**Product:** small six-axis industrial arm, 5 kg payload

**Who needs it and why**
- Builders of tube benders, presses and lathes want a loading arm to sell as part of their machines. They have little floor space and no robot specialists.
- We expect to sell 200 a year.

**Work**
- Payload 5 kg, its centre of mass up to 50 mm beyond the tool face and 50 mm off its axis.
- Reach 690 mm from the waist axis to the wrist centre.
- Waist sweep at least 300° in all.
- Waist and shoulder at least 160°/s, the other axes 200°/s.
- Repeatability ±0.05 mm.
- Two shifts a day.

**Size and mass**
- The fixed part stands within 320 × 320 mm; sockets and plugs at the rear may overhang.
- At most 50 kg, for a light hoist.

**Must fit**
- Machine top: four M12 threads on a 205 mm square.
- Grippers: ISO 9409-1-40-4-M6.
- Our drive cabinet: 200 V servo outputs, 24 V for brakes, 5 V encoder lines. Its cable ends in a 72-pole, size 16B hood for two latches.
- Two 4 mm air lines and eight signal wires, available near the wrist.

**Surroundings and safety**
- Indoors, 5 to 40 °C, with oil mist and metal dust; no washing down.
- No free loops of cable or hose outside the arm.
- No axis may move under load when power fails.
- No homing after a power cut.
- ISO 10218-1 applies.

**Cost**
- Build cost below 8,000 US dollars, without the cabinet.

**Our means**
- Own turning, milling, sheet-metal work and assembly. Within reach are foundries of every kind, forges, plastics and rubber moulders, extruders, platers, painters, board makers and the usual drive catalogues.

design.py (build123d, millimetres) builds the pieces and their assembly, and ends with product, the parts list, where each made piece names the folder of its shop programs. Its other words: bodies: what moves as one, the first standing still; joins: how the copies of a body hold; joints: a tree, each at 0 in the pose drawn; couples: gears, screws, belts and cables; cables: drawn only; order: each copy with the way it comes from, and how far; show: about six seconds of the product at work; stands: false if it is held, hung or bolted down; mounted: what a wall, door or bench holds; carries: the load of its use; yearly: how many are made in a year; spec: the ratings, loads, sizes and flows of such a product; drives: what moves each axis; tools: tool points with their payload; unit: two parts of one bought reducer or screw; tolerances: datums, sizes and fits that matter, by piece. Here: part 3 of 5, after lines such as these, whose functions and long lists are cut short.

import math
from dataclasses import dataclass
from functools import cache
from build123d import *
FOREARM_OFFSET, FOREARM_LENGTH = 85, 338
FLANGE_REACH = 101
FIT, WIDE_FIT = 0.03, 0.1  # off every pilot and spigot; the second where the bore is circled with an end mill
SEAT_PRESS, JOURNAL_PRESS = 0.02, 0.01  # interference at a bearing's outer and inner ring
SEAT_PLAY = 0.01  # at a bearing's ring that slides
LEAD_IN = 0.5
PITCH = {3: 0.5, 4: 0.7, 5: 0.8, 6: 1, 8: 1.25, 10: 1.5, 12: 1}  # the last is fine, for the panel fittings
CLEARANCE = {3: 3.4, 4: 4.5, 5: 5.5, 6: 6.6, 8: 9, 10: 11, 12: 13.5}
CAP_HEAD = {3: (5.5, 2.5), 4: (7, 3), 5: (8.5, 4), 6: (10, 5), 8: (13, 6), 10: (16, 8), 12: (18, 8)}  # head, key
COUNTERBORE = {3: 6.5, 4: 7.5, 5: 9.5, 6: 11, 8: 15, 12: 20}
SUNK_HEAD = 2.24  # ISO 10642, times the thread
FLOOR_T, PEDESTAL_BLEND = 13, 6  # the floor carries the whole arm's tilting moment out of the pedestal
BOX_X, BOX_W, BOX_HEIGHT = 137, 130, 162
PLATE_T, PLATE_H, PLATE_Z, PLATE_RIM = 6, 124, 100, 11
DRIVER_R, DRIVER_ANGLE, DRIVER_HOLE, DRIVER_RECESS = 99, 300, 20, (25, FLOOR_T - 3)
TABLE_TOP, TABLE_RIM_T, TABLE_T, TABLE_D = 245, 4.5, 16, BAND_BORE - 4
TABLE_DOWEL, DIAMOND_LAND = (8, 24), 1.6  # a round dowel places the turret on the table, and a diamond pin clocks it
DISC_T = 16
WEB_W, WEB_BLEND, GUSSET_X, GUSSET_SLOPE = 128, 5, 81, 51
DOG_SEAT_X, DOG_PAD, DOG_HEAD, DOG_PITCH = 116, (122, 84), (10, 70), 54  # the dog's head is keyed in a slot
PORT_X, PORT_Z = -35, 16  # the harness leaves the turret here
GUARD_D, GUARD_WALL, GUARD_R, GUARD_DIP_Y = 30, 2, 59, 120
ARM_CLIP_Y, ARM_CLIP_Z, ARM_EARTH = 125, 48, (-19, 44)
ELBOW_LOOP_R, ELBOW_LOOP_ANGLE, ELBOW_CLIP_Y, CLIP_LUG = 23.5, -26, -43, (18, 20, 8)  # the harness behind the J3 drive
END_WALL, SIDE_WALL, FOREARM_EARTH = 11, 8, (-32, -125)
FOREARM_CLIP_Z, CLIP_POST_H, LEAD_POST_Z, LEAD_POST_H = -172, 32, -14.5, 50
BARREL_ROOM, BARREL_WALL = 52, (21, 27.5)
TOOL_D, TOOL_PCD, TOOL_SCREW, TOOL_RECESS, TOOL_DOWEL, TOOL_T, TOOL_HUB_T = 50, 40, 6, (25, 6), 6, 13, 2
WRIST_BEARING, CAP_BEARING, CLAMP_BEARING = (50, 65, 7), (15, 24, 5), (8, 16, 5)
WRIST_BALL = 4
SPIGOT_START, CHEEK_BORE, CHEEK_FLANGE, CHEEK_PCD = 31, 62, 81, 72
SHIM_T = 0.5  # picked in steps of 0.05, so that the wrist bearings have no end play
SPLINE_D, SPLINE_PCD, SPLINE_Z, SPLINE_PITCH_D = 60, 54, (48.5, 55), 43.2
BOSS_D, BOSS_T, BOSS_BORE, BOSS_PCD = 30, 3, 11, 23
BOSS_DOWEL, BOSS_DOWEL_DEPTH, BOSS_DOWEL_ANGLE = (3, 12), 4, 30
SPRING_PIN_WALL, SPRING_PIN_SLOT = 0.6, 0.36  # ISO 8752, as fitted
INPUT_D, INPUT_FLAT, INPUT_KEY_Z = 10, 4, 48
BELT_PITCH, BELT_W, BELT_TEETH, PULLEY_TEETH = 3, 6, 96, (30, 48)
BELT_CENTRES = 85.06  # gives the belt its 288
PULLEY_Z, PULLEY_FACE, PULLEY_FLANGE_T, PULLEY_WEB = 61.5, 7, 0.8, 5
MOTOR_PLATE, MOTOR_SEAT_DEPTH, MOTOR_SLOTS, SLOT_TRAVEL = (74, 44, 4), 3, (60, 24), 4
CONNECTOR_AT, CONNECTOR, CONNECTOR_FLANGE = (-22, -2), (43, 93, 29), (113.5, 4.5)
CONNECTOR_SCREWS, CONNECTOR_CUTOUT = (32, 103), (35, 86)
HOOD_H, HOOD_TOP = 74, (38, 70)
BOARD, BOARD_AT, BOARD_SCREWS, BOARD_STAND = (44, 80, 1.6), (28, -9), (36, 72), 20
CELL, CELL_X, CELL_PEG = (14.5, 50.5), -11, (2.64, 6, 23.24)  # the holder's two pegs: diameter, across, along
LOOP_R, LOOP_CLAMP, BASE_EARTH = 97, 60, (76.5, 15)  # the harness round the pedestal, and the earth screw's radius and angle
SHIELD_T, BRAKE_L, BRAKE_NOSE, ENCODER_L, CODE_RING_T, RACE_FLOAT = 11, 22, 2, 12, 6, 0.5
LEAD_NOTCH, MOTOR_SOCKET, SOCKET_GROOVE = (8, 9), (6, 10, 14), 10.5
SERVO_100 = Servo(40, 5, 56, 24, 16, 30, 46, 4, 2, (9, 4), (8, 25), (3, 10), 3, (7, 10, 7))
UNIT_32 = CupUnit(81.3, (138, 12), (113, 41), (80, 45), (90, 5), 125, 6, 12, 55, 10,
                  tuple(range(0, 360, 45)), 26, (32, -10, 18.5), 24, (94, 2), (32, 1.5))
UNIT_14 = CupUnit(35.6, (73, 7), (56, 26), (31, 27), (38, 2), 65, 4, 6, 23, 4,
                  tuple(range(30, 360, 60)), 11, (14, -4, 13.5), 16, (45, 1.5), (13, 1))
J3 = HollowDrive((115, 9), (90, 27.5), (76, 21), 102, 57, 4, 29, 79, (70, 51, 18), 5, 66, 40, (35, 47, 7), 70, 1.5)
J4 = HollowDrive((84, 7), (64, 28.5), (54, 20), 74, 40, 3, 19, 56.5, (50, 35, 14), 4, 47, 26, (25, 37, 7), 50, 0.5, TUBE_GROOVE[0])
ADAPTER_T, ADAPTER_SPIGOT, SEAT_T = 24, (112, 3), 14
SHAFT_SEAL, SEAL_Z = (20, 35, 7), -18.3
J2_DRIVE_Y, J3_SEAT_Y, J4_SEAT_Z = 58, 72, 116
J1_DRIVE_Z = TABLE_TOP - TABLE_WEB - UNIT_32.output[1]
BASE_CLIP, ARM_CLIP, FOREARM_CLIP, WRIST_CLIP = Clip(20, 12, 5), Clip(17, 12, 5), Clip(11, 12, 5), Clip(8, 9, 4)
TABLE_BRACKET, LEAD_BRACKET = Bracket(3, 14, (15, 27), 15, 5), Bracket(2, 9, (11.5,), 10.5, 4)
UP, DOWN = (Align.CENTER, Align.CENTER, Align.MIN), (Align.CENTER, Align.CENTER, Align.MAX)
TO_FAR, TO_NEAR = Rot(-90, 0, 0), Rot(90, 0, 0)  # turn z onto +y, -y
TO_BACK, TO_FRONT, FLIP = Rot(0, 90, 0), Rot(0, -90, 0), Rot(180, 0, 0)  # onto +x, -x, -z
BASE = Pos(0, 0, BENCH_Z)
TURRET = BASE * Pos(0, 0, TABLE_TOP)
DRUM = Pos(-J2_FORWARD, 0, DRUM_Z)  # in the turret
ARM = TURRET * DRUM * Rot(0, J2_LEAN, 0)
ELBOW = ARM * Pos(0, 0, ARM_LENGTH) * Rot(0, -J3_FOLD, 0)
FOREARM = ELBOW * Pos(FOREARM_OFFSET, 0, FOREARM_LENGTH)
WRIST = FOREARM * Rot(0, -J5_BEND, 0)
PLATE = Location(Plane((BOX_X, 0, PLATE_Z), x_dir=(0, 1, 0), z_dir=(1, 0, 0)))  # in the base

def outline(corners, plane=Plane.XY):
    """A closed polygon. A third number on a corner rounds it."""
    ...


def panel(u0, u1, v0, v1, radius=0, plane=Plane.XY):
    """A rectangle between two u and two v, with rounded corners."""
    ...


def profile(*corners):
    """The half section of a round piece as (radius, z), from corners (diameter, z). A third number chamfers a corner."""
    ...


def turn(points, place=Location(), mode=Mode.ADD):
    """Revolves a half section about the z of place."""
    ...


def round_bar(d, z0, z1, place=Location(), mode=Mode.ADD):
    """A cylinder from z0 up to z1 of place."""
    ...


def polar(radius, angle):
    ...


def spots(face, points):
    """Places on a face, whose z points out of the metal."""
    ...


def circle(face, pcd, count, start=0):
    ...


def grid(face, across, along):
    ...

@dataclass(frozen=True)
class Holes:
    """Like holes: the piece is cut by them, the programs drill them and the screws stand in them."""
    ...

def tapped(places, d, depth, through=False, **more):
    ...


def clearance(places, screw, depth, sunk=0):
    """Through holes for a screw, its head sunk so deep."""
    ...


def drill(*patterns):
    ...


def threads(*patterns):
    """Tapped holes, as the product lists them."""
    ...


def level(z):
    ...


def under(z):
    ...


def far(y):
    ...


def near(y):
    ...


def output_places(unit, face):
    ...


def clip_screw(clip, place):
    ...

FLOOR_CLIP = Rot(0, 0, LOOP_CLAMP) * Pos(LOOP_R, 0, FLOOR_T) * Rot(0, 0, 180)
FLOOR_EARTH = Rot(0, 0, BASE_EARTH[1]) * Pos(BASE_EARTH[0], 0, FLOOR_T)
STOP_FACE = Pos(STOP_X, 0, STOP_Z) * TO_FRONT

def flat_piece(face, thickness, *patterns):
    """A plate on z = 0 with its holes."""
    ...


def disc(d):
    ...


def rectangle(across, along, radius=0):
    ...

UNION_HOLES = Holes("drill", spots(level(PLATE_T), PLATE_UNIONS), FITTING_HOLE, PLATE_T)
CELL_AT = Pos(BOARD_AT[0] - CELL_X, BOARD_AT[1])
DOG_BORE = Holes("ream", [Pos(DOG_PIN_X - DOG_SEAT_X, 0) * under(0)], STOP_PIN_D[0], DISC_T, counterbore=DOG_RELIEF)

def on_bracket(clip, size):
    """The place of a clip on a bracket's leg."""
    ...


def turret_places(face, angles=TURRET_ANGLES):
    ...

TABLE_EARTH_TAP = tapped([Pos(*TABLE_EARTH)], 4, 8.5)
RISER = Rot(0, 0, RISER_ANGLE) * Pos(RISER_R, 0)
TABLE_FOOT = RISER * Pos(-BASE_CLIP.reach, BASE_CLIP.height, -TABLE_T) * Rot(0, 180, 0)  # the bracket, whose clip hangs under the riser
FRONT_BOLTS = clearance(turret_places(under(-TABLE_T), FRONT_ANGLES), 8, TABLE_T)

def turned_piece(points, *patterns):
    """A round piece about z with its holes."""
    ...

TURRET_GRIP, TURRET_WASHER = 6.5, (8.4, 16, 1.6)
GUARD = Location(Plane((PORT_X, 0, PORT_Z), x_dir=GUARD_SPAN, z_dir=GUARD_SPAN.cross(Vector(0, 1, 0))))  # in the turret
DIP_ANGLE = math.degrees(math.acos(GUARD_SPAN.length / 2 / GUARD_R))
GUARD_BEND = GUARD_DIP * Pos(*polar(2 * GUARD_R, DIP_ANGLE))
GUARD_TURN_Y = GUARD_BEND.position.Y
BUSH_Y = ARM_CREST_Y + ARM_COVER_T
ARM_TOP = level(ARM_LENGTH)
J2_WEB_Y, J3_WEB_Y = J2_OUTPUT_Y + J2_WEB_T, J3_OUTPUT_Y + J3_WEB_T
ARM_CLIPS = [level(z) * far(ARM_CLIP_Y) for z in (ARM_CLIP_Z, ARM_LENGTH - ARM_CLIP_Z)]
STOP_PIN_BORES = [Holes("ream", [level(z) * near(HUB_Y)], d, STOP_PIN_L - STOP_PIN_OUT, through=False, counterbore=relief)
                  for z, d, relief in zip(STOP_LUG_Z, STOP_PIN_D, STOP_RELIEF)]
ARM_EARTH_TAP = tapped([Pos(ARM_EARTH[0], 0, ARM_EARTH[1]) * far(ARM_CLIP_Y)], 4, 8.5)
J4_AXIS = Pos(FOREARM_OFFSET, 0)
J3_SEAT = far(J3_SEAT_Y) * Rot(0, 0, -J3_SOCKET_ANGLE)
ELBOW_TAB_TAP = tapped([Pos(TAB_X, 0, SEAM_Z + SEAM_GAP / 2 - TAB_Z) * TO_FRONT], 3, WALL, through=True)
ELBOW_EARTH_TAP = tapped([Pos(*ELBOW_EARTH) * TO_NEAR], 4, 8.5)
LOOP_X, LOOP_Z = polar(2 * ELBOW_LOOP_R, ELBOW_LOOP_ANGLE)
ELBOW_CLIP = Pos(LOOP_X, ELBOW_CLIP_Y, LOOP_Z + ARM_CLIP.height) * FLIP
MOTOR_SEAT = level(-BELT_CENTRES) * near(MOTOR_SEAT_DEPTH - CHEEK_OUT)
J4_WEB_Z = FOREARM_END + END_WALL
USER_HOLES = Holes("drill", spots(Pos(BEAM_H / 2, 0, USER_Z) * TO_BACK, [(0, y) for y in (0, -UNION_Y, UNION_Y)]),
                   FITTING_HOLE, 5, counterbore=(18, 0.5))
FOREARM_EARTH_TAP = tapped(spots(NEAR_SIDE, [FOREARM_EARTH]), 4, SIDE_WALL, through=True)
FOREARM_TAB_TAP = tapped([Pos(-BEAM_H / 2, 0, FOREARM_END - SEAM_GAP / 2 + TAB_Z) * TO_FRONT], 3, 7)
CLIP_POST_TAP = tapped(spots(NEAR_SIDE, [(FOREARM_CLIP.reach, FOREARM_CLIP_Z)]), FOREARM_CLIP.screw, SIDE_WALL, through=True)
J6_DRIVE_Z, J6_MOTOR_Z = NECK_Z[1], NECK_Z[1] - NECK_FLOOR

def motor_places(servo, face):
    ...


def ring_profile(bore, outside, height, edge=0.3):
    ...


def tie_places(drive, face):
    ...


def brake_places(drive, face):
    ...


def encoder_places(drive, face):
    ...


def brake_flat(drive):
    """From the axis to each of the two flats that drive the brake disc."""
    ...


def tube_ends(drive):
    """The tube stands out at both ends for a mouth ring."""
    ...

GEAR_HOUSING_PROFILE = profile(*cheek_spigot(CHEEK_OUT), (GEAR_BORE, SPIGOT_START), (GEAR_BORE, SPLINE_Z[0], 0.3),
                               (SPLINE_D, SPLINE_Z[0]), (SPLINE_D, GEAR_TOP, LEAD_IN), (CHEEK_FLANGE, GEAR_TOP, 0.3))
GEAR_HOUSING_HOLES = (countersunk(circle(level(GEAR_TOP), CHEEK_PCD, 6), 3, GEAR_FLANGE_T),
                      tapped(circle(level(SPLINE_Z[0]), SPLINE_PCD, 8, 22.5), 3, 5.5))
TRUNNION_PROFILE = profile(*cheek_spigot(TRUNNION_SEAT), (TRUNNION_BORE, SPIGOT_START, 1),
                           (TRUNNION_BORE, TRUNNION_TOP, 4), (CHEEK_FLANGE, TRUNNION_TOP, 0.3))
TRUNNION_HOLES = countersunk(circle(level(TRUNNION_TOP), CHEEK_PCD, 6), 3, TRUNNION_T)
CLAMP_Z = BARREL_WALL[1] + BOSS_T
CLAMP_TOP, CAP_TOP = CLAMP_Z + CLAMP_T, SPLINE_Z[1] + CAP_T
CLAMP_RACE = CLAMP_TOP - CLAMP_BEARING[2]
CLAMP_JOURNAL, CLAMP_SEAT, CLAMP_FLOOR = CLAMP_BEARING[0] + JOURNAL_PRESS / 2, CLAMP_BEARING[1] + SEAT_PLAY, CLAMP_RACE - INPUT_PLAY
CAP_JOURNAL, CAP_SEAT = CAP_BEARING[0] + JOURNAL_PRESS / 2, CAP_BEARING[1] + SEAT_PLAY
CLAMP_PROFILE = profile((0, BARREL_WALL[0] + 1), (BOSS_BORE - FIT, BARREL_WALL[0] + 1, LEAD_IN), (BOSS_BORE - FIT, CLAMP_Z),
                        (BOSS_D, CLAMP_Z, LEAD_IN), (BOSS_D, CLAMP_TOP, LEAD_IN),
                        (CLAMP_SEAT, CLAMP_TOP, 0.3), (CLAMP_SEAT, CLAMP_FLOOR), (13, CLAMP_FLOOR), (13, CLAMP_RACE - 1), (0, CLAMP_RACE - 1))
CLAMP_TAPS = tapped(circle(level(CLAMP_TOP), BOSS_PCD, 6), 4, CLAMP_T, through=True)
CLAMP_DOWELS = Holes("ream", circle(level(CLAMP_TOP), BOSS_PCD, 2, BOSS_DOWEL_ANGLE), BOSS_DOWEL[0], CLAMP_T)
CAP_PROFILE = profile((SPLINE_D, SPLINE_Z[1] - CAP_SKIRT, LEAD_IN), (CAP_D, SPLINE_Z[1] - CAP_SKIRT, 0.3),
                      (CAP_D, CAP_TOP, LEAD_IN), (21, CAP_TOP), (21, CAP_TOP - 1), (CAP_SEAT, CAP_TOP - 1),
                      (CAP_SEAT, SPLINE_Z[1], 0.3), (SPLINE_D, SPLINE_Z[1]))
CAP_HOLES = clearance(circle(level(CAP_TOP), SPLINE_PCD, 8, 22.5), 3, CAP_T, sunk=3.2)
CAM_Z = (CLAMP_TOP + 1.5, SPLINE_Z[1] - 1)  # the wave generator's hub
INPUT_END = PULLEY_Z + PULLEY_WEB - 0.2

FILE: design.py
INPUT_PROFILE = profile((0, CLAMP_RACE), (CLAMP_JOURNAL, CLAMP_RACE, LEAD_IN), (CLAMP_JOURNAL, CAM_Z[0] + 0.2), (INPUT_D - 0.01, CAM_Z[0] + 0.2, 0.3),
                        (INPUT_D - 0.01, CAM_Z[1]), (17, CAM_Z[1]), (17, SPLINE_Z[1]),
                        (CAP_JOURNAL, SPLINE_Z[1]), (CAP_JOURNAL, PULLEY_Z, 0.3), (INPUT_D - 0.01, PULLEY_Z),
                        (INPUT_D - 0.01, INPUT_END, 0.3), (0, INPUT_END))
INPUT_TAP = tapped([level(INPUT_END)], 4, 8)
SPACER_PROFILE = profile((CLAMP_BEARING[0] + 0.1, 0), (11.5, 0), (11.5, CAM_Z[0] - CLAMP_TOP, 0.2), (CLAMP_BEARING[0] + 0.1, CAM_Z[0] - CLAMP_TOP))


def make_gear_housing():
    return turned_piece(GEAR_HOUSING_PROFILE, *GEAR_HOUSING_HOLES)


def make_trunnion():
    return turned_piece(TRUNNION_PROFILE, TRUNNION_HOLES)


def make_trunnion_shim():
    return flat_piece(disc(CHEEK_FLANGE), SHIM_T, Holes("drill", [level(SHIM_T)], CHEEK_BORE + 0.5, SHIM_T),
                      clearance(circle(level(SHIM_T), CHEEK_PCD, 6), 3, SHIM_T))


def make_flexspline_clamp():
    return turned_piece(CLAMP_PROFILE, CLAMP_TAPS, CLAMP_DOWELS)


def make_bearing_cap():
    return turned_piece(CAP_PROFILE, CAP_HOLES)

def make_spacer_ring():
    """Holds the wave generator against the shaft's collar. A depth gauge gives its length for the end play before the bearing is pressed on."""
    return turned_piece(SPACER_PROFILE)


def key_place(shaft_d, key, z):
    """The floor of a DIN 6885 keyway on a shaft's +x side."""
    return Pos(shaft_d / 2 - 0.6 * key[0], 0, z) * TO_BACK


def key_outline(key):
    with BuildSketch() as sketch:
        SlotOverall(key[1], key[0])
    return sketch.sketch


def hub_bore(shaft_d, key):
    with BuildSketch() as sketch:
        Circle(shaft_d / 2)
        Rectangle(shaft_d / 2 + 0.4 * key[0] + 0.3, key[0] + 0.02, align=(Align.MIN, Align.CENTER))
    return sketch.sketch


def make_input_shaft():
    with BuildPart() as shaft:
        turn(INPUT_PROFILE)
        extrude(key_place(INPUT_D, SERVO_100.key, INPUT_KEY_Z) * key_outline(SERVO_100.key), 5, mode=Mode.SUBTRACT)
        # flat for the pulley
        extrude(panel(INPUT_FLAT, INPUT_D, -INPUT_D, INPUT_D, plane=Plane.XY.offset(PULLEY_Z)), INPUT_D, mode=Mode.SUBTRACT)
        drill(INPUT_TAP)
    return shaft.part


MOTOR_PLATE_HOLES = (Holes("ream", [level(MOTOR_PLATE[2])], SERVO_100.pilot, MOTOR_PLATE[2]),
                     tapped(motor_places(SERVO_100, level(MOTOR_PLATE[2]) * Rot(0, 0, -90)), SERVO_100.screw, MOTOR_PLATE[2], through=True))


def motor_plate_outline():
    with BuildSketch() as sketch:
        RectangleRounded(*MOTOR_PLATE[:2], 5)
        with GridLocations(*MOTOR_SLOTS, 2, 2):
            SlotCenterToCenter(SLOT_TRAVEL, CLEARANCE[4], rotation=90, mode=Mode.SUBTRACT)
    return sketch.sketch


def make_motor_plate():
    return flat_piece(motor_plate_outline(), MOTOR_PLATE[2], *MOTOR_PLATE_HOLES)


BOARD_HOLES = Holes("drill", grid(level(BOARD[2]), *BOARD_SCREWS), 3.2, BOARD[2])


def make_encoder_board():
    d, across, along = CELL_PEG
    pegs = Holes("drill", spots(Pos(CELL_X, 0, BOARD[2]), [(-across, along), (across, -along)]), d, BOARD[2])
    return flat_piece(rectangle(*BOARD[:2]), BOARD[2], BOARD_HOLES, pegs)


# ================================================================ bought: servo motors
def motor_section(servo):
    """Square, with a groove along each corner that has a screw."""
    with BuildSketch() as sketch:
        RectangleRounded(servo.frame, servo.frame, servo.frame / 9)
        with PolarLocations(servo.pcd / 2 + 5, servo.screws, 45):
            SlotCenterToCenter(10, CAP_HEAD[servo.screw][0] + 1, mode=Mode.SUBTRACT)
    return sketch.sketch


def motor_plug(servo, z):
    out, wide, long = servo.plug
    return panel(servo.frame / 2 - 3, servo.frame / 2 + out, -wide / 2, wide / 2, 2, Plane.XY.offset(z - long / 2))


@cache
def servo_stator(servo):
    with BuildPart() as stator:
        extrude(rectangle(servo.frame, servo.frame, servo.frame / 9), -servo.flange_t)
        extrude(level(-servo.flange_t) * motor_section(servo), servo.flange_t - servo.stator)
        round_bar(servo.pilot - FIT, 0, 2.5)
        extrude(motor_plug(servo, servo.plug_z[0]), servo.plug[2])
        round_bar(0.55 * servo.frame + 1, 5 - servo.stator, -servo.flange_t - 4, mode=Mode.SUBTRACT)
        round_bar(servo.collar[0] + 0.06, -servo.stator, 3, mode=Mode.SUBTRACT)
        drill(clearance(motor_places(servo, level(0)), servo.screw, servo.flange_t))
    return stator.part


@cache
def servo_brake(servo):
    with BuildPart() as brake:
        extrude(level(-servo.stator) * motor_section(servo), -servo.brake)
        round_bar(0.7 * servo.frame + 1, -servo.stator - 7, -servo.stator - 3, mode=Mode.SUBTRACT)
        round_bar(servo.collar[0] + 1, -servo.length, 0, mode=Mode.SUBTRACT)
    return brake.part


@cache
def servo_encoder(servo):
    with BuildPart() as encoder:
        round_bar(servo.frame - 2.5, -servo.length, servo.encoder - servo.length)
        chamfer(encoder.edges().sort_by(Axis.Z)[0], 1.5)
        extrude(motor_plug(servo, servo.plug_z[1]), servo.plug[2])
        round_bar(0.7 * servo.frame + 1, 4 - servo.length, servo.encoder - servo.length, mode=Mode.SUBTRACT)
    return encoder.part


def shaft_tap(servo):
    return tapped([level(servo.shaft[1])], servo.end_screw, 2.5 * servo.end_screw, through=True)


@cache
def servo_rotor(servo):
    with BuildPart() as rotor:
        turn(profile((0, 8 - servo.length), (servo.collar[0], 8 - servo.length), (servo.collar[0], servo.collar[1], 0.2),
                     (servo.shaft[0] - 0.01, servo.collar[1]), (servo.shaft[0] - 0.01, servo.shaft[1], LEAD_IN), (0, servo.shaft[1])))
        round_bar(0.55 * servo.frame, 5.2 - servo.stator, -servo.flange_t - 4.2)  # magnets
        round_bar(0.7 * servo.frame, 8 - servo.length, 9 - servo.length)  # code disc
        if servo.brake:
            round_bar(0.7 * servo.frame, -servo.stator - 6.8, -servo.stator - 3.2)
        extrude(key_place(servo.shaft[0], servo.key, servo.key_z) * key_outline(servo.key), 10, mode=Mode.SUBTRACT)
        drill(shaft_tap(servo))
    return rotor.part


def roller_race(d, low, high):
    """The side of an output flange, upward, with the vee of its crossed rollers."""
    middle, half = (low + high) / 2, 0.22 * (high - low)
    return [(d, low), (d, middle - half), (d + 2 * half, middle), (d, middle + half)]


def ring_groove(ring, z, way):
    """Cuts the groove of an O-ring into a face at z."""
    bore, cord = ring
    turn(profile((bore - 0.3 * cord, z), (bore + 2.5 * cord, z), (bore + 2.5 * cord, z + way * 0.78 * cord),
                 (bore - 0.3 * cord, z + way * 0.78 * cord)), mode=Mode.SUBTRACT)


def cam_profile(d, hub, low, high):
    """A wave generator's disc, with the gap between the races of its thin bearing."""
    return profile((hub, low), (0.76 * d, low), (0.76 * d, low + 1.5), (0.92 * d, low + 1.5), (0.92 * d, low), (d, low), (d, high), (0.92 * d, high),
                   (0.92 * d, high - 1.5), (0.76 * d, high - 1.5), (0.76 * d, high), (hub, high))


def unit_places(unit):
    return circle(level(unit.flange[1]), unit.pcd, unit.screws, 15 if unit is UNIT_32 else 0)


def output_taps(unit):
    return tapped(output_places(unit, level(unit.output[1])), unit.out_screw, min(2 * unit.out_screw, 15), through=True)


END_RING_T = 2  # the wrist unit's bearing ring stands bare


@cache
def cup_housing(unit):
    (flange, flange_t), (pilot, pilot_h), teeth, gap = unit.flange, unit.pilot, unit.pitch_d + 0.2, unit.output[0] + 0.1
    body, top = unit.body[0], unit.body[1] - END_RING_T * (unit is UNIT_14)
    with BuildPart() as housing:
        turn(profile((teeth, -pilot_h), (pilot - FIT, -pilot_h, LEAD_IN), (pilot - FIT, 0), (flange, 0, LEAD_IN),
                     (flange, flange_t, LEAD_IN), (body, flange_t), (body, top, LEAD_IN), (gap, top),
                     *roller_race(gap, unit.cup_z + 2, unit.body[1])[::-1], (teeth + 2, unit.cup_z + 2), (teeth + 2, flange_t), (teeth, flange_t)))
        ring_groove(unit.ring, 0, 1)
        drill(clearance(unit_places(unit), unit.screw, flange_t))
    return housing.part


@cache
def cup_output(unit):
    """The output flange with the flexspline cup on it."""
    d, wall, floor, (face, top) = unit.pitch_d, 0.7, unit.cup_z, unit.output
    with BuildPart() as output:
        turn(profile((unit.bore, floor), (d - 2 * wall, floor, 1), (d - 2 * wall, 1 - unit.pilot[1]), (d, 1 - unit.pilot[1]),
                     (d, floor + wall, 1.3), (0.6 * d, floor + wall), (0.6 * d, floor + 2.2),
                     (face - FIT, floor + 2.2), *roller_race(face - FIT, floor + 2, unit.body[1])[1:],
                     (face - FIT, top, LEAD_IN), (unit.bore, top, 0.3)))
        ring_groove(unit.out_ring, top, -1)
        drill(output_taps(unit))
    return output.part


@cache
def cup_generator(unit, servo):
    with BuildPart() as generator:
        round_bar(*unit.hub)
        turn(cam_profile(unit.pitch_d - 1.6, unit.hub[0] - 1, 1 - unit.pilot[1], unit.flange[1] - 1))
        extrude(hub_bore(servo.shaft[0], servo.key), 40, both=True, mode=Mode.SUBTRACT)
    return generator.part


def make_j6_bearing_ring():
    body, top = UNIT_14.body
    with BuildPart() as ring:
        turn([(r, z + top - END_RING_T) for r, z in ring_profile(UNIT_14.output[0] + 0.4, body - 1, END_RING_T)])
        with Locations(*circle(level(top), 47.5, 12, 15)):
            Cylinder(2.25, 2.5, align=UP)
    return ring.part


def hollow_taps(drive):
    """In the housing's end for the motor, and in the output."""
    return tapped(tie_places(drive, under(-drive.body[1])), drive.screw, 10,
                  through=True), tapped(circle(level(drive.output[1]), drive.out_pcd, 12), drive.screw, 2 * drive.screw, through=True)


def hollow_housing(drive):
    (flange, flange_t), (body, depth), top, gap = drive.flange, drive.body, drive.output[1] - 3, drive.output[0] + 0.1
    with BuildPart() as housing:
        turn(profile((drive.stub_d + 0.06, -depth - 2), (drive.shoulder - FIT, -depth - 2, LEAD_IN), (drive.shoulder - FIT, -depth),
                     (body - FIT, -depth, 0.8), (body - FIT, 0), (flange, 0, LEAD_IN), (flange, flange_t, LEAD_IN),
                     (body, flange_t), (body, top, LEAD_IN), (gap, top), *roller_race(gap, 4, top)[::-1], (0.7 * body + 0.2, 4),
                     (0.7 * body + 0.2, 8 - depth), (drive.stub_d + 0.06, 8 - depth)))
        drill(clearance(circle(level(flange_t), drive.pcd, 12), drive.screw, flange_t), hollow_taps(drive)[0])
    return housing.part


def hollow_output(drive):
    (face, top), cup, rim = drive.output, 0.7 * drive.body[0], 9 - drive.body[1]
    with BuildPart() as output:
        turn(profile((drive.stub_d + 0.06, 4.2), (cup - 1.4, 4.2), (cup - 1.4, rim), (cup, rim), (cup, 4.2), (face - FIT, 4.2),
                     *roller_race(face - FIT, 4, top - 3)[1:], (face - FIT, top, LEAD_IN), (drive.stub_d + 0.06, top)))
        drill(hollow_taps(drive)[1])
    return output.part


def hollow_input(drive):
    """The hollow input shaft with the wave generator, and two flats for set screws."""
    with BuildPart() as shaft:
        turn(profile((drive.bore, drive.stub_z), (drive.stub_d - 0.01, drive.stub_z, LEAD_IN),
                     (drive.stub_d - 0.01, drive.output[1] - 1), (drive.bore, drive.output[1] - 1)))
        turn(cam_profile(0.7 * drive.body[0] - 1.6, drive.stub_d - 1, 8.2 - drive.body[1], 17 - drive.body[1]))
        for angle in (0, 90):
            extrude(Rot(0, 0, angle) * panel(drive.stub_d / 2 - 0.5, 30, -10, 10, plane=Plane.XY.offset(drive.stub_z + 1.5)), 6, mode=Mode.SUBTRACT)
    return shaft.part


def make_j5_circular_spline():
    return turned_piece([(r, z + SPLINE_Z[0]) for r, z in ring_profile(SPLINE_PITCH_D + 0.2, SPLINE_D - FIT, SPLINE_Z[1] - SPLINE_Z[0], LEAD_IN)],
                        clearance(circle(level(SPLINE_Z[1]), SPLINE_PCD, 8, 22.5), 3, SPLINE_Z[1] - SPLINE_Z[0]))


def make_j5_flexspline():
    low, rim, d = BARREL_WALL[1], SPLINE_Z[1] - 0.5, SPLINE_PITCH_D
    return turned_piece(profile((BOSS_BORE, low), (BOSS_D, low), (BOSS_D, low + 1), (d, low + 1, 1.3), (d, rim), (d - 1.4, rim),
                                (d - 1.4, low + 1.7, 1), (BOSS_D, low + 1.7), (BOSS_D, CLAMP_Z), (BOSS_BORE, CLAMP_Z)),
                        clearance(circle(level(CLAMP_Z), BOSS_PCD, 6), 4, BOSS_T),
                        Holes("ream", circle(level(CLAMP_Z), BOSS_PCD, 2, BOSS_DOWEL_ANGLE), BOSS_DOWEL[0], BOSS_T))


def make_j5_wave_generator():
    with BuildPart() as generator:
        round_bar(18, *CAM_Z)
        turn(cam_profile(SPLINE_PITCH_D - 1.6, 17, SPLINE_Z[0], CAM_Z[1]))
        extrude(hub_bore(INPUT_D, SERVO_100.key), CAP_TOP, mode=Mode.SUBTRACT)
    return generator.part


# ================================================================ bought: frameless motors, their brakes and encoders
def frameless_stator(drive):
    outside, bore, stack = drive.stator
    with BuildPart() as stator:
        round_bar(outside, drive.stack_z - stack, drive.stack_z)
        round_bar(bore, drive.stack_z - stack, drive.stack_z, mode=Mode.SUBTRACT)
        with Locations(level(drive.stack_z)):
            with PolarLocations(bore / 2, 18):
                Box(2.4, 1.2, stack, align=DOWN, mode=Mode.SUBTRACT)
    return stator.part


def frameless_windings(drive):
    with BuildPart() as windings:
        for z in (drive.stack_z, drive.stack_z - drive.stator[2] - drive.coil):
            turn(ring_profile(drive.stator[1] + 2.6, drive.shoulder - 2, drive.coil, 1), level(z))
    return windings.part


def frameless_rotor(drive):
    return turned_piece([(r, z + drive.stack_z - drive.stator[2] - 2)
                         for r, z in ring_profile(drive.rotor_bore, drive.stator[1] - 1.2, drive.stator[2] + 4)])


def encoder_taps(drive):
    return tapped(encoder_places(drive, under(drive.encoder_z)), 3, 6, through=True)


def brake_body(drive):
    """Pressure plate, armature and coil in one case, with a nose for the end shield and a spigot for the encoder."""
    bore, room, nose, spigot = drive.bearing[0] + 4, drive.brake_d - 11, drive.bearing[1] - FIT, drive.ring_d + 1 - FIT
    return turned_piece(profile((bore, drive.brake_z + BRAKE_NOSE), (nose, drive.brake_z + BRAKE_NOSE, 0.3), (nose, drive.brake_z),
                                (drive.brake_d, drive.brake_z, LEAD_IN), (drive.brake_d, drive.encoder_z, LEAD_IN),
                                (spigot, drive.encoder_z), (spigot, drive.encoder_z - 1, 0.3),
                                (drive.bearing[0] + 1, drive.encoder_z - 1), (drive.bearing[0] + 1, drive.brake_z - 7),
                                (room, drive.brake_z - 7), (room, drive.brake_z - 3), (bore - 2, drive.brake_z - 3),
                                (bore - 2, drive.brake_z - 1), (bore, drive.brake_z - 1)),
                        clearance(brake_places(drive, under(drive.encoder_z)), 3, BRAKE_L), encoder_taps(drive))


def brake_disc(drive):
    with BuildPart() as friction:
        round_bar(drive.brake_d - 12, drive.brake_z - 6.9, drive.brake_z - 3.1)
        with BuildSketch(Plane.XY.offset(drive.brake_z)):
            Circle(drive.bearing[0] / 2 + 0.03)
            Rectangle(2 * brake_flat(drive) + 0.04, drive.brake_d, mode=Mode.INTERSECT)
        extrude(amount=-BRAKE_L, mode=Mode.SUBTRACT)
    return friction.part


def encoder_plug(drive):
    """The mouth of the encoder's plug."""
    return Pos(drive.brake_d / 2 - 5.5, 0, drive.end_z - 6)


def motor_socket_place(drive):
    """The end that the leads go into; the plug goes into the other."""
    return Pos(drive.groove_x + MOTOR_SOCKET[0] / 2, 0, drive.shield_z)


@cache
def make_motor_socket():
    with BuildPart() as socket:
        Box(*MOTOR_SOCKET, align=DOWN)
    return socket.part


def encoder_head(drive):
    """Its rim is cut away round the heads of the brake's screws."""
    bore, room = drive.ring_bore + 1, drive.ring_d + 1
    with BuildPart() as head:
        turn(profile((room, drive.encoder_z), (drive.brake_d, drive.encoder_z, LEAD_IN), (drive.brake_d, drive.end_z, 1),
                     (bore, drive.end_z), (bore, drive.ring_z - 0.5), (room, drive.ring_z - 0.5)))
        extrude(encoder_plug(drive) * rectangle(7, 12, 1), 7)
        drill(clearance(encoder_places(drive, under(drive.end_z)), 3, ENCODER_L),
              Holes("drill", brake_places(drive, under(drive.end_z)), COUNTERBORE[3], ENCODER_L))
    return head.part


def ring_tap(drive):
    return tapped([Pos(drive.ring_d / 2, 0, drive.ring_z + CODE_RING_T / 2) * TO_BACK], 3, (drive.ring_d - drive.ring_bore) / 2 + 0.5, through=True)


def encoder_ring(drive):
    return turned_piece([(r, z + drive.ring_z) for r, z in ring_profile(drive.ring_bore, drive.ring_d, CODE_RING_T)], ring_tap(drive))


# ================================================================ bought: belt drive, HTD 3M
PULLEY_R = [teeth * BELT_PITCH / (2 * math.pi) for teeth in PULLEY_TEETH]
BELT_LEAN = math.asin((PULLEY_R[0] - PULLEY_R[1]) / BELT_CENTRES)
BELT_RUN = BELT_CENTRES * math.cos(BELT_LEAN)
BELT_LAND, BELT_BACK, BELT_TOOTH = 0.38, 0.8, ((0.95, 0), (0.7, 0.7), (0.3, 1.1))


def belt_point(s, out):
    """So far along the belt, clockwise from the motor pulley at the origin, and so far outside the pitch line."""
    (small, large), start = PULLEY_R, math.pi / 2 - BELT_LEAN
    wrap = large * (math.pi - 2 * BELT_LEAN)
    if s < BELT_RUN:
        x, radius, angle, along = 0, small, start, s
    elif s < 2 * BELT_RUN + wrap:
        x, radius, angle, along = BELT_CENTRES, large, start - min(s - BELT_RUN, wrap) / large, max(s - BELT_RUN - wrap, 0)
    else:
        x, radius, angle, along = 0, small, -start - (s - 2 * BELT_RUN - wrap) / small, 0
    return x + (radius + out) * math.cos(angle) + along * math.sin(angle), (radius + out) * math.sin(angle) - along * math.cos(angle)


def make_belt():
    tooth = [*[(-u, depth) for u, depth in BELT_TOOTH], *BELT_TOOTH[::-1]]
    a, b = belt_point(0, BELT_BACK), belt_point(BELT_RUN, BELT_BACK)
    with BuildPart() as belt:
        with BuildSketch():
            with BuildLine():
                Line(a, b)
                ThreePointArc(b, (BELT_CENTRES + PULLEY_R[1] + BELT_BACK, 0), (b[0], -b[1]))
                Line((b[0], -b[1]), (a[0], -a[1]))
                ThreePointArc((a[0], -a[1]), (-PULLEY_R[0] - BELT_BACK, 0), a)
            make_face()
            Polygon(*[belt_point((k + 0.5) * BELT_PITCH + u, -BELT_LAND - depth) for k in range(BELT_TEETH) for u, depth in tooth][::-1],
                    align=None, mode=Mode.SUBTRACT)
        extrude(amount=BELT_W)
    return belt.part


def pulley_rim(which, mesh):
    """Teeth and flanges from z = 0, with a groove at the angle mesh."""
    radius = PULLEY_R[which] - BELT_LAND
    with BuildPart() as rim:
        with BuildSketch(Plane.XY.offset(PULLEY_FLANGE_T)):
            Circle(radius)
            with PolarLocations(radius, PULLEY_TEETH[which], math.degrees(mesh)):
                SlotOverall(2.6, 2, mode=Mode.SUBTRACT)
        extrude(amount=PULLEY_FACE)
        for z in (0, PULLEY_FLANGE_T + PULLEY_FACE):
            round_bar(round(2 * radius + 4), z, z + PULLEY_FLANGE_T)
    return rim.part


PULLEY_HUB = (18, 9)
PULLEY_TAP = tapped([Pos(0, PULLEY_HUB[0] / 2, -PULLEY_HUB[1] / 2) * TO_FAR], 3, 5.5, through=True)


def make_motor_pulley():
    with BuildPart() as pulley:
        add(pulley_rim(0, math.pi / 2 - BELT_LEAN + BELT_PITCH / 2 / PULLEY_R[0]))
        round_bar(PULLEY_HUB[0], -PULLEY_HUB[1], 0)
        extrude(Rot(0, 0, 180) * hub_bore(SERVO_100.shaft[0], SERVO_100.key), 20, both=True, mode=Mode.SUBTRACT)
        drill(PULLEY_TAP)
    return pulley.part


def make_wrist_pulley():
    with BuildPart() as pulley:
        add(pulley_rim(1, math.pi / 2 - BELT_LEAN + (BELT_RUN - BELT_PITCH / 2) / PULLEY_R[1]))
        round_bar(30, PULLEY_WEB, 10, mode=Mode.SUBTRACT)
        with BuildSketch():
            Circle(INPUT_D / 2)
            with Locations((INPUT_FLAT + 0.01, 0)):
                Rectangle(INPUT_D, INPUT_D, align=(Align.MIN, Align.CENTER), mode=Mode.SUBTRACT)
        extrude(amount=PULLEY_WEB, mode=Mode.SUBTRACT)
    return pulley.part


# ================================================================ bought: standard parts
def hexagon(flats):
    with BuildSketch() as sketch:
        RegularPolygon(flats / 2, 6, major_radius=False)
    return sketch.sketch


def screw(d, length, head, top):
    """A shank under a head's half section, with a socket in the head's top."""
    with BuildPart() as part:
        turn(profile((0, -length), (d, -length, min(0.12 * d, 0.6)), *head, (0, top)))
        extrude(level(top) * hexagon(CAP_HEAD[d][1] if top > d / 1.8 else 0.6 * d), -0.45 * max(top, d * 0.7), mode=Mode.SUBTRACT)
    return part.part


@cache
def cap_screw(d, length, head_h=None):
    head, top = CAP_HEAD[d][0], head_h or d
    return screw(d, length, [(d, 0), (head, 0), (head, top, 0.1 * d)], top)


@cache
def button_screw(d, length):
    return screw(d, length, [(d, 0), (1.9 * d, 0), (1.9 * d, 0.08 * d), (1.6 * d, 0.33 * d), (0.9 * d, 0.55 * d)], 0.55 * d)


@cache
def sunk_screw(d, length):
    return screw(d, length, [(d, -(SUNK_HEAD - 1) * d / 2), (SUNK_HEAD * d, 0)], 0)


@cache
def set_screw(d, length):
    return screw(d, length, [(d, 0)], 0)


@cache
def hex_nut(d):
    return flat_piece(hexagon(CAP_HEAD[d][0]), 0.8 * d, tapped([level(0.8 * d)], d, 0.8 * d, through=True))


@cache
def ring(bore, outside, height):
    return turned_piece(profile((bore, 0), (outside, 0), (outside, height), (bore, height)))


@cache
def bearing_ring(bearing, outer):
    """The outer ring carries balls and seals."""
    bore, outside, width = bearing
    race = bore + 0.32 * (outside - bore)
    return turned_piece(ring_profile(race + 0.05, outside, width) if outer else ring_profile(bore, race, width, 0.1))


@cache
def wrist_bearing_ring(outer):
    """The row of balls runs in a groove of the inner ring, and holds it against the spigot's shoulder."""
    bore, outside, width = WRIST_BEARING
    with BuildPart() as part:
        add(bearing_ring(WRIST_BEARING, outer))
        with Locations((0, 0, width / 2)):
            Torus((bore + outside) / 4, (WRIST_BALL + (0 if outer else 0.05)) / 2, mode=Mode.ADD if outer else Mode.SUBTRACT)
    return part.part


@cache
def parallel_key(key):
    return flat_piece(key_outline(key), key[0])


@cache
def o_ring(size):
    with BuildPart() as part:
        Torus((size[0] + size[1]) / 2, size[1] / 2)
    return part.part


@cache
def make_shaft_seal():
    shaft, bore, width = SHAFT_SEAL[0] - 0.6, SHAFT_SEAL[1] + 0.2, SHAFT_SEAL[2]  # lip and jacket as they are before fitting
    return turned_piece(profile((shaft + 3, 0), (bore, 0, LEAD_IN), (bore, width), (bore - 4, width), (bore - 4, 2), (shaft + 4, 2),
                                (shaft + 4, width - 0.5), (shaft + 3, width - 0.5), (shaft, width - 2), (shaft + 3, 2)))


@cache
def dowel(d, length):
    """Tolerance m6."""
    return turned_piece(profile((0, 0), (d + JOURNAL_PRESS, 0, d / 10), (d + JOURNAL_PRESS, length, d / 10), (0, length)))


def make_diamond_pin():
    """Shank m6, head g6. The head is relieved to two lands on x, so that it gives along y, toward the round dowel."""
    d, length = TABLE_DOWEL
    shank, head, land = d + JOURNAL_PRESS, d - SEAT_PLAY, DIAMOND_LAND / 2
    with BuildPart() as pin:
        turn(profile((0, 0), (shank, 0, d / 10), (shank, length / 2), (head, length / 2), (head, length, d / 10), (0, length)))
        for side in (-1, 1):
            relief = [(-d / 2, land), (0, land + d / 2 * math.tan(math.radians(30))), (d / 2, land), (d / 2, d), (-d / 2, d)]
            extrude(outline([(x, side * y) for x, y in relief], Plane.XY.offset(length / 2)), length / 2, mode=Mode.SUBTRACT)
    return pin.part


@cache
def spring_pin(d, length):
    """As it sits in its hole, with the slot toward +y."""
    bore = d - 2 * SPRING_PIN_WALL
    with BuildPart() as pin:
        turn(profile((bore, 0), (d, 0, SPRING_PIN_WALL / 2), (d, length, SPRING_PIN_WALL / 2), (bore, length)))
        extrude(panel(-SPRING_PIN_SLOT / 2, SPRING_PIN_SLOT / 2, 0, d), length, mode=Mode.SUBTRACT)
    return pin.part


def standoff_threads(d, height):
    return [{"male": True, "d": d, "pitch": PITCH[d], "from": (0, 0, 0), "to": (0, 0, -6)}, *threads(tapped([level(height)], d, 2 * d + 1))]


@cache
def standoff(d, height):
    with BuildPart() as post:
        extrude(hexagon(CAP_HEAD[d][0]), height)
        round_bar(d, -6, 0)
        drill(tapped([level(height)], d, 2 * d + 1, through=True))
    return post.part


CRIMP_END, CRIMP_Z = 15, 2.25


@cache
def make_earth_terminal():
    with BuildPart() as terminal:
        round_bar(8, 0, 0.8)
        extrude(panel(-2, 2, -9, 0), 0.8)
        round_bar(2 * CRIMP_Z, 7, CRIMP_END, level(CRIMP_Z) * TO_NEAR)
        drill(Holes("drill", [level(1)], 4.3, 1))
    return terminal.part


FITTING_L = 12
FITTING_THREAD = [{"male": True, "d": 12, "pitch": PITCH[12], "from": (0, 0, 0), "to": (0, 0, -FITTING_L)}]


@cache
def fitting(collar, bore):
    """Passes through a wall, with a nut behind it: an air union, or the signal socket."""
    with BuildPart() as part:
        round_bar(12, -FITTING_L, 0)
        extrude(hexagon(14), 4)
        round_bar(collar, 4, 13)
        round_bar(bore, -FITTING_L if bore < 5 else 5, 13, mode=Mode.SUBTRACT)
    return part.part


NUT_T = 4
NUT_TAP = tapped([level(NUT_T)], 12, NUT_T, through=True)


@cache
def make_panel_nut():
    return flat_piece(hexagon(17), NUT_T, NUT_TAP)


@cache
def p_clip(clip):
    """Its steel band, drawn shut."""
    with BuildPart() as band:
        extrude(panel(0, clip.reach + clip.width / 2, -clip.width / 2, clip.width / 2), clip.legs)
        fillet(band.edges().filter_by(Axis.Z).group_by(Axis.X)[-1], 0.4 * clip.width)
        round_bar(2 * clip.height, -clip.width / 2, clip.width / 2, level(clip.height) * TO_FAR)
        round_bar(clip.d + 2 * clip.liner, -clip.width, clip.width, level(clip.height) * TO_FAR, Mode.SUBTRACT)
        drill(Holes("drill", [clip_screw(clip, level(clip.legs))], clip.screw + 0.3, clip.legs))
    return band.part


@cache
def clip_liner(clip):
    """Its rubber channel, before the bundle squeezes it."""
    floor, lip, half, end = clip.d + 2 * clip.liner, 2 * clip.height - 0.2, clip.width / 2, clip.overall / 2
    with BuildPart() as liner:
        turn(profile((clip.d, -end, LEAD_IN), (lip, -end), (lip, -half), (floor, -half), (floor, half), (lip, half), (lip, end), (clip.d, end, LEAD_IN)),
             level(clip.height) * TO_FAR)
    return liner.part


def make_floor_plug():
    """Its six fingers snap behind the floor."""
    shank, barb, floor, deep = DRIVER_HOLE - 0.1, DRIVER_HOLE + 0.8, DRIVER_RECESS[1] - FLOOR_T, -8.7
    with BuildPart() as plug:
        turn(profile((0, 0), (shank - 2.4, 0), (shank - 2.4, deep), (shank - 1, deep), (barb, floor - 0.8), (shank, floor), (shank, 0),
                     (DRIVER_HOLE + 4, 0), (DRIVER_HOLE + 4, 1.5, 0.3), (0, 1.5)))
        with Locations(level(-0.8)):
            with PolarLocations(DRIVER_HOLE / 2, 6):
                Box(6, 2, -deep, align=DOWN, mode=Mode.SUBTRACT)
    return plug.part


INSERT_DEPTH = 16  # the insert's terminals, behind the connector's seat


def make_connector_housing():
    wide, long, high = CONNECTOR
    with BuildPart() as housing:
        extrude(rectangle(wide, CONNECTOR_FLANGE[0], 4), CONNECTOR_FLANGE[1])
        extrude(rectangle(wide, long, 4), high)
        extrude(rectangle(CONNECTOR_CUTOUT[0] - 2, CONNECTOR_CUTOUT[1] - 4, 3), -INSERT_DEPTH)
        drill(clearance(grid(level(CONNECTOR_FLANGE[1]), *CONNECTOR_SCREWS), 4, CONNECTOR_FLANGE[1]))
    return housing.part


def make_connector_hood():
    wide, long, high = CONNECTOR
    with BuildPart() as hood:
        extrude(level(high) * rectangle(wide, long, 4), 14)
        loft([level(high + 14) * rectangle(wide, long, 4), level(high + HOOD_H) * rectangle(*HOOD_TOP, 4)])
        fillet(hood.faces().sort_by(Axis.Z)[-1].edges(), 3)
        # entry of the cabinet's cable
        round_bar(32, 0, wide / 2 + 4, level(high + 42) * TO_BACK)
        round_bar(25, wide / 2 - 4, wide / 2 + 4, level(high + 42) * TO_BACK, Mode.SUBTRACT)
    return hood.part


@cache
def make_connector_latch():
    wide, long, high = CONNECTOR
    with BuildPart() as latch:
        with BuildSketch(Plane.YZ):
            add(outline([(17, high + 15, 4), (17, high + 3, 3), (26, high - 14, 5), (long / 2 + 13, high - 14, 3), (long / 2 + 13, high - 4, 3),
                         (long / 2, high + 7, 6), (30, high + 9, 3), (27, high + 15, 2)]))
        extrude(amount=wide / 2 + 3, both=True)
        extrude(panel(-wide / 2, wide / 2, 0, long / 2 + 9), 2 * high, mode=Mode.SUBTRACT)
    return latch.part


HOLDER, CELL_Z = (17, 57, 12), 8.75


def make_cell_holder():
    with BuildPart() as holder:
        extrude(rectangle(*HOLDER[:2]), HOLDER[2])
        round_bar(CELL[0], -CELL[1] / 2, CELL[1] / 2, level(CELL_Z) * TO_FAR, Mode.SUBTRACT)
        extrude(level(CELL_Z) * rectangle(CELL[0] - 0.7, CELL[1]), HOLDER[2], mode=Mode.SUBTRACT)
    return holder.part


def make_backup_cell():
    return turned_piece(profile((0, -CELL[1] / 2), (CELL[0], -CELL[1] / 2, 0.5), (CELL[0], CELL[1] / 2 - 1, 0.5),
                                (5, CELL[1] / 2 - 1), (5, CELL[1] / 2), (0, CELL[1] / 2)))


# ================================================================ where the drives stand
J1_DRIVE, J2_DRIVE = BASE * level(J1_DRIVE_Z), TURRET * DRUM * far(J2_DRIVE_Y) * Rot(0, 0, 90)  # the J2 motor's plugs look down
BIG_DRIVES = (J1_DRIVE, J2_DRIVE)
BIG_MOTORS = [drive * level(-ADAPTER_T) for drive in BIG_DRIVES]
BIG_OUTPUTS = (J1_DRIVE, ARM * far(J2_DRIVE_Y))
J3_DRIVE, J3_OUTPUT = ELBOW * J3_SEAT, ARM * ARM_TOP * far(J3_SEAT_Y)
J3_ENCODER = J3_DRIVE * Rot(0, 0, 120)  # turned by one screw, so that its plug lies clear of the harness's loop
J4_DRIVE = ELBOW * J4_AXIS * level(J4_SEAT_Z) * Rot(0, 0, -90)
J5_DRIVE, J5_OUTPUT = FOREARM * TO_NEAR, WRIST * TO_NEAR
J5_MOTOR = FOREARM * MOTOR_SEAT * Rot(0, 0, -90)  # its plugs look toward the elbow
BELT = FOREARM * level(-BELT_CENTRES) * near(-PULLEY_Z) * Rot(0, 0, 90)
J5_INPUT = J5_DRIVE * Rot(0, 0, 90)
J6_DRIVE, J6_MOTOR = WRIST * level(J6_DRIVE_Z), WRIST * level(J6_MOTOR_Z) * Rot(0, 0, 90)
TOOL = WRIST * level(FLANGE_REACH - TOOL_T)
REAR, STOP = BASE * PLATE, BASE * STOP_FACE
SOCKET = REAR * Pos(*CONNECTOR_AT, PLATE_T)
BOARD_PLACE = REAR * Pos(*BOARD_AT, -BOARD_STAND) * Rot(0, 180, 0)
CELL_PLACE, HATCH_PLACE = BOARD_PLACE * Pos(CELL_X, 0) * FLIP, REAR * CELL_AT * level(PLATE_T)
DOG = TURRET * Pos(DOG_SEAT_X, 0)
ARM_PINS = [ARM * bore.places[0] * level(-bore.depth) for bore in STOP_PIN_BORES]
STOP_PINS = (ARM_PINS[0], DOG * DOG_BORE.places[0] * level(-DISC_T))
BUSHES = [ARM * far(BUSH_Y) * Rot(0, 0, angle) for angle in (0, 180)]
TURRET_WASHERS = [TURRET * place for place in (*turret_places(level(TURRET_GRIP)), *FRONT_BOLTS.places)]
CLIP_POST = FOREARM * CLIP_POST_TAP.places[0] * under(-SIDE_WALL)
LEAD_POST = WRIST * level(LEAD_POST_Z) * far(-BARREL_WALL[0])
LEAD_TURN = math.degrees(math.atan2(WRIST_CLIP.reach, LEAD_BRACKET.foot_holes[0] + WRIST_CLIP.height))
LEAD_FOOT = LEAD_POST * level(LEAD_POST_H) * Rot(0, 0, LEAD_TURN) * Pos(0, -LEAD_BRACKET.foot_holes[0])
LEAD_CLIP = LEAD_FOOT * on_bracket(WRIST_CLIP, LEAD_BRACKET)

CLIPS = {"floor": (BASE_CLIP, BASE * FLOOR_CLIP), "table": (BASE_CLIP, TURRET * TABLE_FOOT * on_bracket(BASE_CLIP, TABLE_BRACKET)),
         "shoulder": (ARM_CLIP, ARM * ARM_CLIPS[0]), "arm": (ARM_CLIP, ARM * ARM_CLIPS[1]), "elbow": (ARM_CLIP, ELBOW * ELBOW_CLIP),
         "forearm": (FOREARM_CLIP, CLIP_POST * Pos(-FOREARM_CLIP.reach, 0, CLIP_POST_H))}
CLIP_SCREWS = [clip_screw(clip, place) * level(clip.legs) for clip, place in CLIPS.values()]
MOUTHS = {drive: [place * under(tube_ends(drive)[0]), place * level(tube_ends(drive)[1])] for drive, place in ((J3, J3_OUTPUT), (J4, J4_DRIVE))}
TABS = (ELBOW * ELBOW_TAB_TAP.places[0], FOREARM * FOREARM_TAB_TAP.places[0])
USER_PLACES = [FOREARM * place * level(-USER_HOLES.counterbore[1]) for place in USER_HOLES.places]
UNIONS = [*[REAR * place for place in UNION_HOLES.places], *USER_PLACES[1:]]
NUTS = [frame * place * under(-holes.depth) for frame, holes in ((REAR, UNION_HOLES), (FOREARM, USER_HOLES)) for place in holes.places]
MOTOR_SOCKETS = (J3_DRIVE * motor_socket_place(J3), J4_DRIVE * motor_socket_place(J4))
# each link's earth screw; its terminal's barrel looks along -y
EARTHS = {"base": BASE * FLOOR_EARTH * Rot(0, 0, 180), "turret": TURRET * TABLE_EARTH_TAP.places[0] * Rot(0, 0, -90),
          "upper arm": ARM * ARM_EARTH_TAP.places[0],
          "elbow": ELBOW * ELBOW_EARTH_TAP.places[0] * Rot(0, 0, 135),
          "forearm": FOREARM * FOREARM_EARTH_TAP.places[0] * under(-SIDE_WALL) * Rot(0, 0, 180)}
ENCODER_SOCKETS, TRUNK_SOCKET, SOCKET_H = [(11, -28 + 8.5 * k) for k in range(6)], (10, 26), 8  # on the board


# ================================================================ harness
# A lead is a screened sleeve of loose, greased ETFE cores, made to twist. Its diameter, and its place in the bundle, across and up:
BUNDLE = {"J2 power": (7.5, 0.1, -9.1),  # 4 x 0.75 mm2 and a brake pair of 0.25, like that of J1
          "J3 power": (6.5, 8.7, -1.8),  # 4 x 0.5 and 2 x 0.25
          "J4 power": (5, 7.8, 4),  # 6 x 0.25
          "J5 and J6 power": (5.5, -1, 3.5),  # 9 x 0.25: three phases for each motor, an earth for both, and J5's brake pair
          "J2 encoder": (4.5, 6, -10.8), "J3 encoder": (4.5, 5.5, -6.3), "J4 encoder": (4.5, 3.4, 5.9),  # three pairs of 0.14
          "J5 and J6 encoder": (5, 3.7, 1.1),  # four pairs of 0.14: data for each encoder, 5 V and backup for both
          "signals": (4.5, 2, -3.4),  # 8 x 0.14
          "air 1": (4, -4.1, -0.1), "air 2": (4, -2.3, -3.7), "earth": (2.5, -0.4, -0.6),
          "arm earth": (2.5, 2.2, -7.9)}  # it passes the elbow's clip beside the wire that goes on to the forearm
# J6's cores leave the two shared leads as tails behind the forearm's clip. The common cores and the screens are spliced there under
# heat-shrink, where nothing moves. At the board only J6's data pair leaves the sleeve, for a socket of its own.
J6_TAIL_D, PAIR_D, STRIPPED = 4.5, 1.6, 6  # 4 x 0.25 or three pairs of 0.14; one pair; from the sleeve's end to the plug
# The bundle's middle moves as leads leave it: it is 21.7 across in the base, 18.2 in the guard and the 25 bore of J3, and 12.8 in the 17 bore of J4.
THICK, MEDIUM, THIN = (3.1, -2.7), (3, -0.5), (0, 0)
BEND = 3.25  # a lead's least radius, in diameters
# With the waist at 0, the loop runs along the floor to this angle, turns up and back, and rises through the table.
# Its 575 between the two clips reach over the 310 degrees that part them at the waist's far end.
LOOP_BEND, LOOP_RISE, THICK_R, MEDIUM_R = 232, 141, 35, 26
# The fixed leads keep off the loop's track. It leaves the floor before 300 degrees and passes the rear box only high up, so they go straight
# down before the box's mouth, and reach the floor at this angle. Their bow lets the connector plate come 100 out.
SERVICE_ANGLE, SERVICE_Z = 5, 104
ELBOW_LAY = 114  # from the loop's outside to the bundle's "across": the J3 leads lie toward their drive
J6_LEAD_Y = 62


def point(frame, *xyz):
    return (frame * Pos(*xyz)).position


def heading(frame, *xyz):
    return point(frame, *xyz) - frame.position


def rounded(corners, radius):
    """Points with their directions along a line through corners, each of which is rounded."""
    ways = [(b - a).normalized() for a, b in zip(corners, corners[1:])]
    line = [(corners[0], ways[0])]
    for corner, before, after in zip(corners[1:], ways, ways[1:]):
        half = math.radians(before.get_angle(after)) / 2
        run = max(radius * math.tan(half), 3)
        middle = [(corner + (after - before).normalized() * radius * (1 / math.cos(half) - 1), (before + after).normalized())] if half > 0.3 else []
        line += [(corner - before * run, before), *middle, (corner + after * run, after)]
    line.append((corners[-1], ways[-1]))
    return [this for this, last in zip(line, [None, *line]) if last is None or (this[0] - last[0]).length > 1.5]


def on(body, line):
    return [(body, *station) for station in line]


def through(frame, *corners):
    return [point(frame, *corner) for corner in corners]


def orbit(angle, z, along=1, up=0):
    """A point of the loop round the pedestal, with its direction."""
    return point(BASE, *polar(LOOP_R, angle), z), Vector(*polar(along, angle + 90), up)


def u_turn(angle, z, rise):
    """The loop turns up and back at an angle."""
    return [orbit(angle + math.degrees(out * rise / 2 / LOOP_R), z + rise * (1 - along) / 2, along, out)
            for along, out in (polar(1, turned) for turned in range(0, 181, 30))]


def in_clip(clip, place, way=1):
    """Both ends of the way through a clip."""
    return [(point(place, 0, way * end * clip.overall / 2, clip.height), heading(place, 0, way, 0)) for end in (-1, 1)]


def stretches():
    """The bundle from the rear box to the forearm: each stretch's body, middle, line, and the direction of "across" at its end, if that matters."""
    low, arm_y, rear = FLOOR_T + BASE_CLIP.height, ARM_CLIP_Y + ARM_CLIP.height, BOX_X + PLATE_T - INSERT_DEPTH
    (landing, onward), rolling, riser = orbit(SERVICE_ANGLE, low), u_turn(LOOP_BEND, low, LOOP_RISE), TURRET * RISER
    corner = landing - onward * THICK_R
    service = rounded([*through(BASE, (rear, corner.Y, SERVICE_Z), (rear - THICK_R - 8, corner.Y, SERVICE_Z)), corner, landing], THICK_R)
    table = in_clip(*CLIPS["table"], -1)
    tube_y, lip_z = J3_SEAT_Y + tube_ends(J3)[0] + 2, J4_SEAT_Z + tube_ends(J4)[0]
    behind = ELBOW * Rot(0, -ELBOW_LOOP_ANGLE, 0) * Pos(ELBOW_LOOP_R, tube_y)
    return {
        "insert": ("base", THICK, service[:-3], None),
        "service loop": ("base", THICK, service[-3:], None),
        "floor": ("base", THICK, [orbit(LOOP_CLAMP - 35, low)], None),
        "floor clip": ("base", THICK, in_clip(*CLIPS["floor"], -1), None),
        "loop": ("base", THICK, [*[orbit(angle, low) for angle in range(LOOP_CLAMP + 20, LOOP_BEND - 10, 25)], *rolling[:4]], None),
        "riser": ("turret", THICK, [*rolling[4:], *rounded([rolling[-1][0], point(riser, 0, 0, low + LOOP_RISE - TABLE_TOP), table[0][0]], THICK_R)[2:-1]],
                  Vector(*polar(1, 10))),
        "table": ("turret", THICK, table, None),
        "turret": ("turret", MEDIUM, rounded([table[1][0], point(riser, 0, 0, 12), *through(TURRET, (PORT_X, 36, PORT_Z), (PORT_X, WEB_W / 2, PORT_Z))],
                                             MEDIUM_R)[2:-2], None),
        "guard": ("turret", MEDIUM, [*[(point(TURRET, PORT_X, y, PORT_Z), Vector(0, 1, 0)) for y in (WEB_W / 2, GUARD_DIP_Y)],
                                     *[(point(TURRET * GUARD * GUARD_BEND, *polar(GUARD_R, angle), 0), heading(GUARD, *polar(1, angle - 90), 0))
                                       for angle in (180 + DIP_ANGLE, *range(180, -1, -30))]], heading(ARM, 1, 0, 0)),
        "shoulder": ("upper arm", MEDIUM, [*rounded(through(ARM, (0, GUARD_TURN_Y, 0), (0, arm_y, 0), (0, arm_y, ARM_CLIP_Z)), MEDIUM_R)[1:-1],
                                           *in_clip(*CLIPS["shoulder"], -1)], None),
        "arm": ("upper arm", MEDIUM, [*in_clip(*CLIPS["arm"], -1),
                                      *rounded(through(ARM * ARM_TOP, (0, arm_y, -ARM_CLIP_Z), (0, arm_y, 0), (0, J3_WEB_Y, 0)), MEDIUM_R)[1:]], None),
        "J3 tube": ("elbow", MEDIUM, [(point(ELBOW, 0, y, 0), Vector(0, -1, 0)) for y in (50, 0, tube_y)],
                    heading(behind * Rot(0, ELBOW_LAY, 0), -1, 0, 0)),
        "drum": ("elbow", MEDIUM, [(point(behind, *polar(ELBOW_LOOP_R, angle), 0), heading(behind, *polar(1, angle + 90), 0))
                                   for angle in (225, 270, 315)], None),
        "elbow": ("elbow", MEDIUM, [(point(behind, ELBOW_LOOP_R, 0, 0), Vector(0, 1, 0)), in_clip(*CLIPS["elbow"], -1)[1]], None),
        "box": ("elbow", THIN, rounded(through(ELBOW, (LOOP_X, ELBOW_CLIP_Y, LOOP_Z - 3), (LOOP_X, -16, LOOP_Z - 3),
                                               (FOREARM_OFFSET, 0, -30), (FOREARM_OFFSET, 0, lip_z)), 24)[2:], None),
        "J4 tube": ("forearm", THIN, [(point(FOREARM, 0, 0, J4_WEB_Z + z), heading(FOREARM, 0, 0, 1)) for z in (-95, -50, -8)],
                    heading(FOREARM, 0, 1, 0)),
        "forearm": ("forearm", THIN, in_clip(*CLIPS["forearm"], -1), None)}


@cache
def trunk():
    """Each stretch's stations: body, the point from which the leads' places count, direction, and the direction of "across"."""
    stations, side, last = {}, Vector(0, 1, 0), Vector(-1, 0, 0)
    for name, (body, (across, up), line, wanted) in stretches().items():
        sides = []
        for _, way in line:
            side = side - (last + way) * (side.dot(way) / (1 + last.dot(way)))  # carried round the bend without twist
            sides, last = [*sides, side], way
        twist = side.get_signed_angle(wanted, last) if wanted else 0
        stations[name] = []
        for k, ((place, way), plain) in enumerate(zip(line, sides)):
            side = plain.rotate(Axis((0, 0, 0), way), twist * (k + 1) / len(line))
            stations[name].append((body, place - side * across - way.cross(side) * up, way, side))
    return stations


def lay(name, first, last):
    """A lead's way in the bundle, from one stretch to another."""
    (_, across, up), names = BUNDLE[name], list(trunk())
    return [(body, place + side * across + way.cross(side) * up, way)
            for stretch in names[names.index(first):names.index(last) + 1] for body, place, way, side in trunk()[stretch]]


def branch(name, line, body, ahead, *corners):
    """Leads a line on from its end: so far straight ahead, then through corners."""
    _, place, way = line[-1]
    return [*line, *on(body, rounded([place, place + way * ahead, *corners], BEND * BUNDLE[name][0])[1:])]


def join(name, body, corners, behind, line):
    """Leads into a line through corners, the last of which lies so far behind its start."""
    _, place, way = line[0]
    return [*on(body, rounded([*corners, place - way * behind, place], BEND * BUNDLE[name][0])[:-1]), *line]


def plug(motor, servo, which, out=0):
    return point(motor, servo.frame / 2 + servo.plug[0] + out, 0, servo.plug_z[which])


def crimp(body, out=0):
    """The mouth of a link's earth terminal."""
    return point(EARTHS[body], 0, -CRIMP_END - out, CRIMP_Z)


def earth_wires():
    """From link to link. The wire that comes and the one that goes on share a crimp, so a screw that is undone breaks no other link's earth."""
    def wire(start, corners, behind, first, last, end, ahead, *more):
        line = lay("arm earth" if start == "upper arm" else "earth", first, last)
        line = join("earth", start, [crimp(start), *corners], behind, line) if start else line
        return f"earth to the {end}", (BUNDLE["earth"][0], branch("earth", line, end, ahead, *more, crimp(end, 9), crimp(end)))

    return dict([
        wire(None, [], 0, "insert", "floor", "base", 12),
        wire("base", [crimp("base", 9)], 10, "floor clip", "table", "turret", 11),
        wire("turret", [crimp("turret", 12), point(TURRET, -56, 0, 4)], 22, "guard", "shoulder", "upper arm", 10, point(ARM, -6, 145, 85),
             point(ARM, ARM_EARTH[0], 127.25, 85)),
        wire("upper arm", [crimp("upper arm", 40)], 40, "arm", "elbow", "elbow", 10, *through(ELBOW, (20, -26, -42), (18, -74, -42), (-4, -76, -24))),
        wire("elbow", [crimp("elbow", 9), point(ELBOW, 0, -60, -32)], 11, "elbow", "forearm", "forearm", 9)])
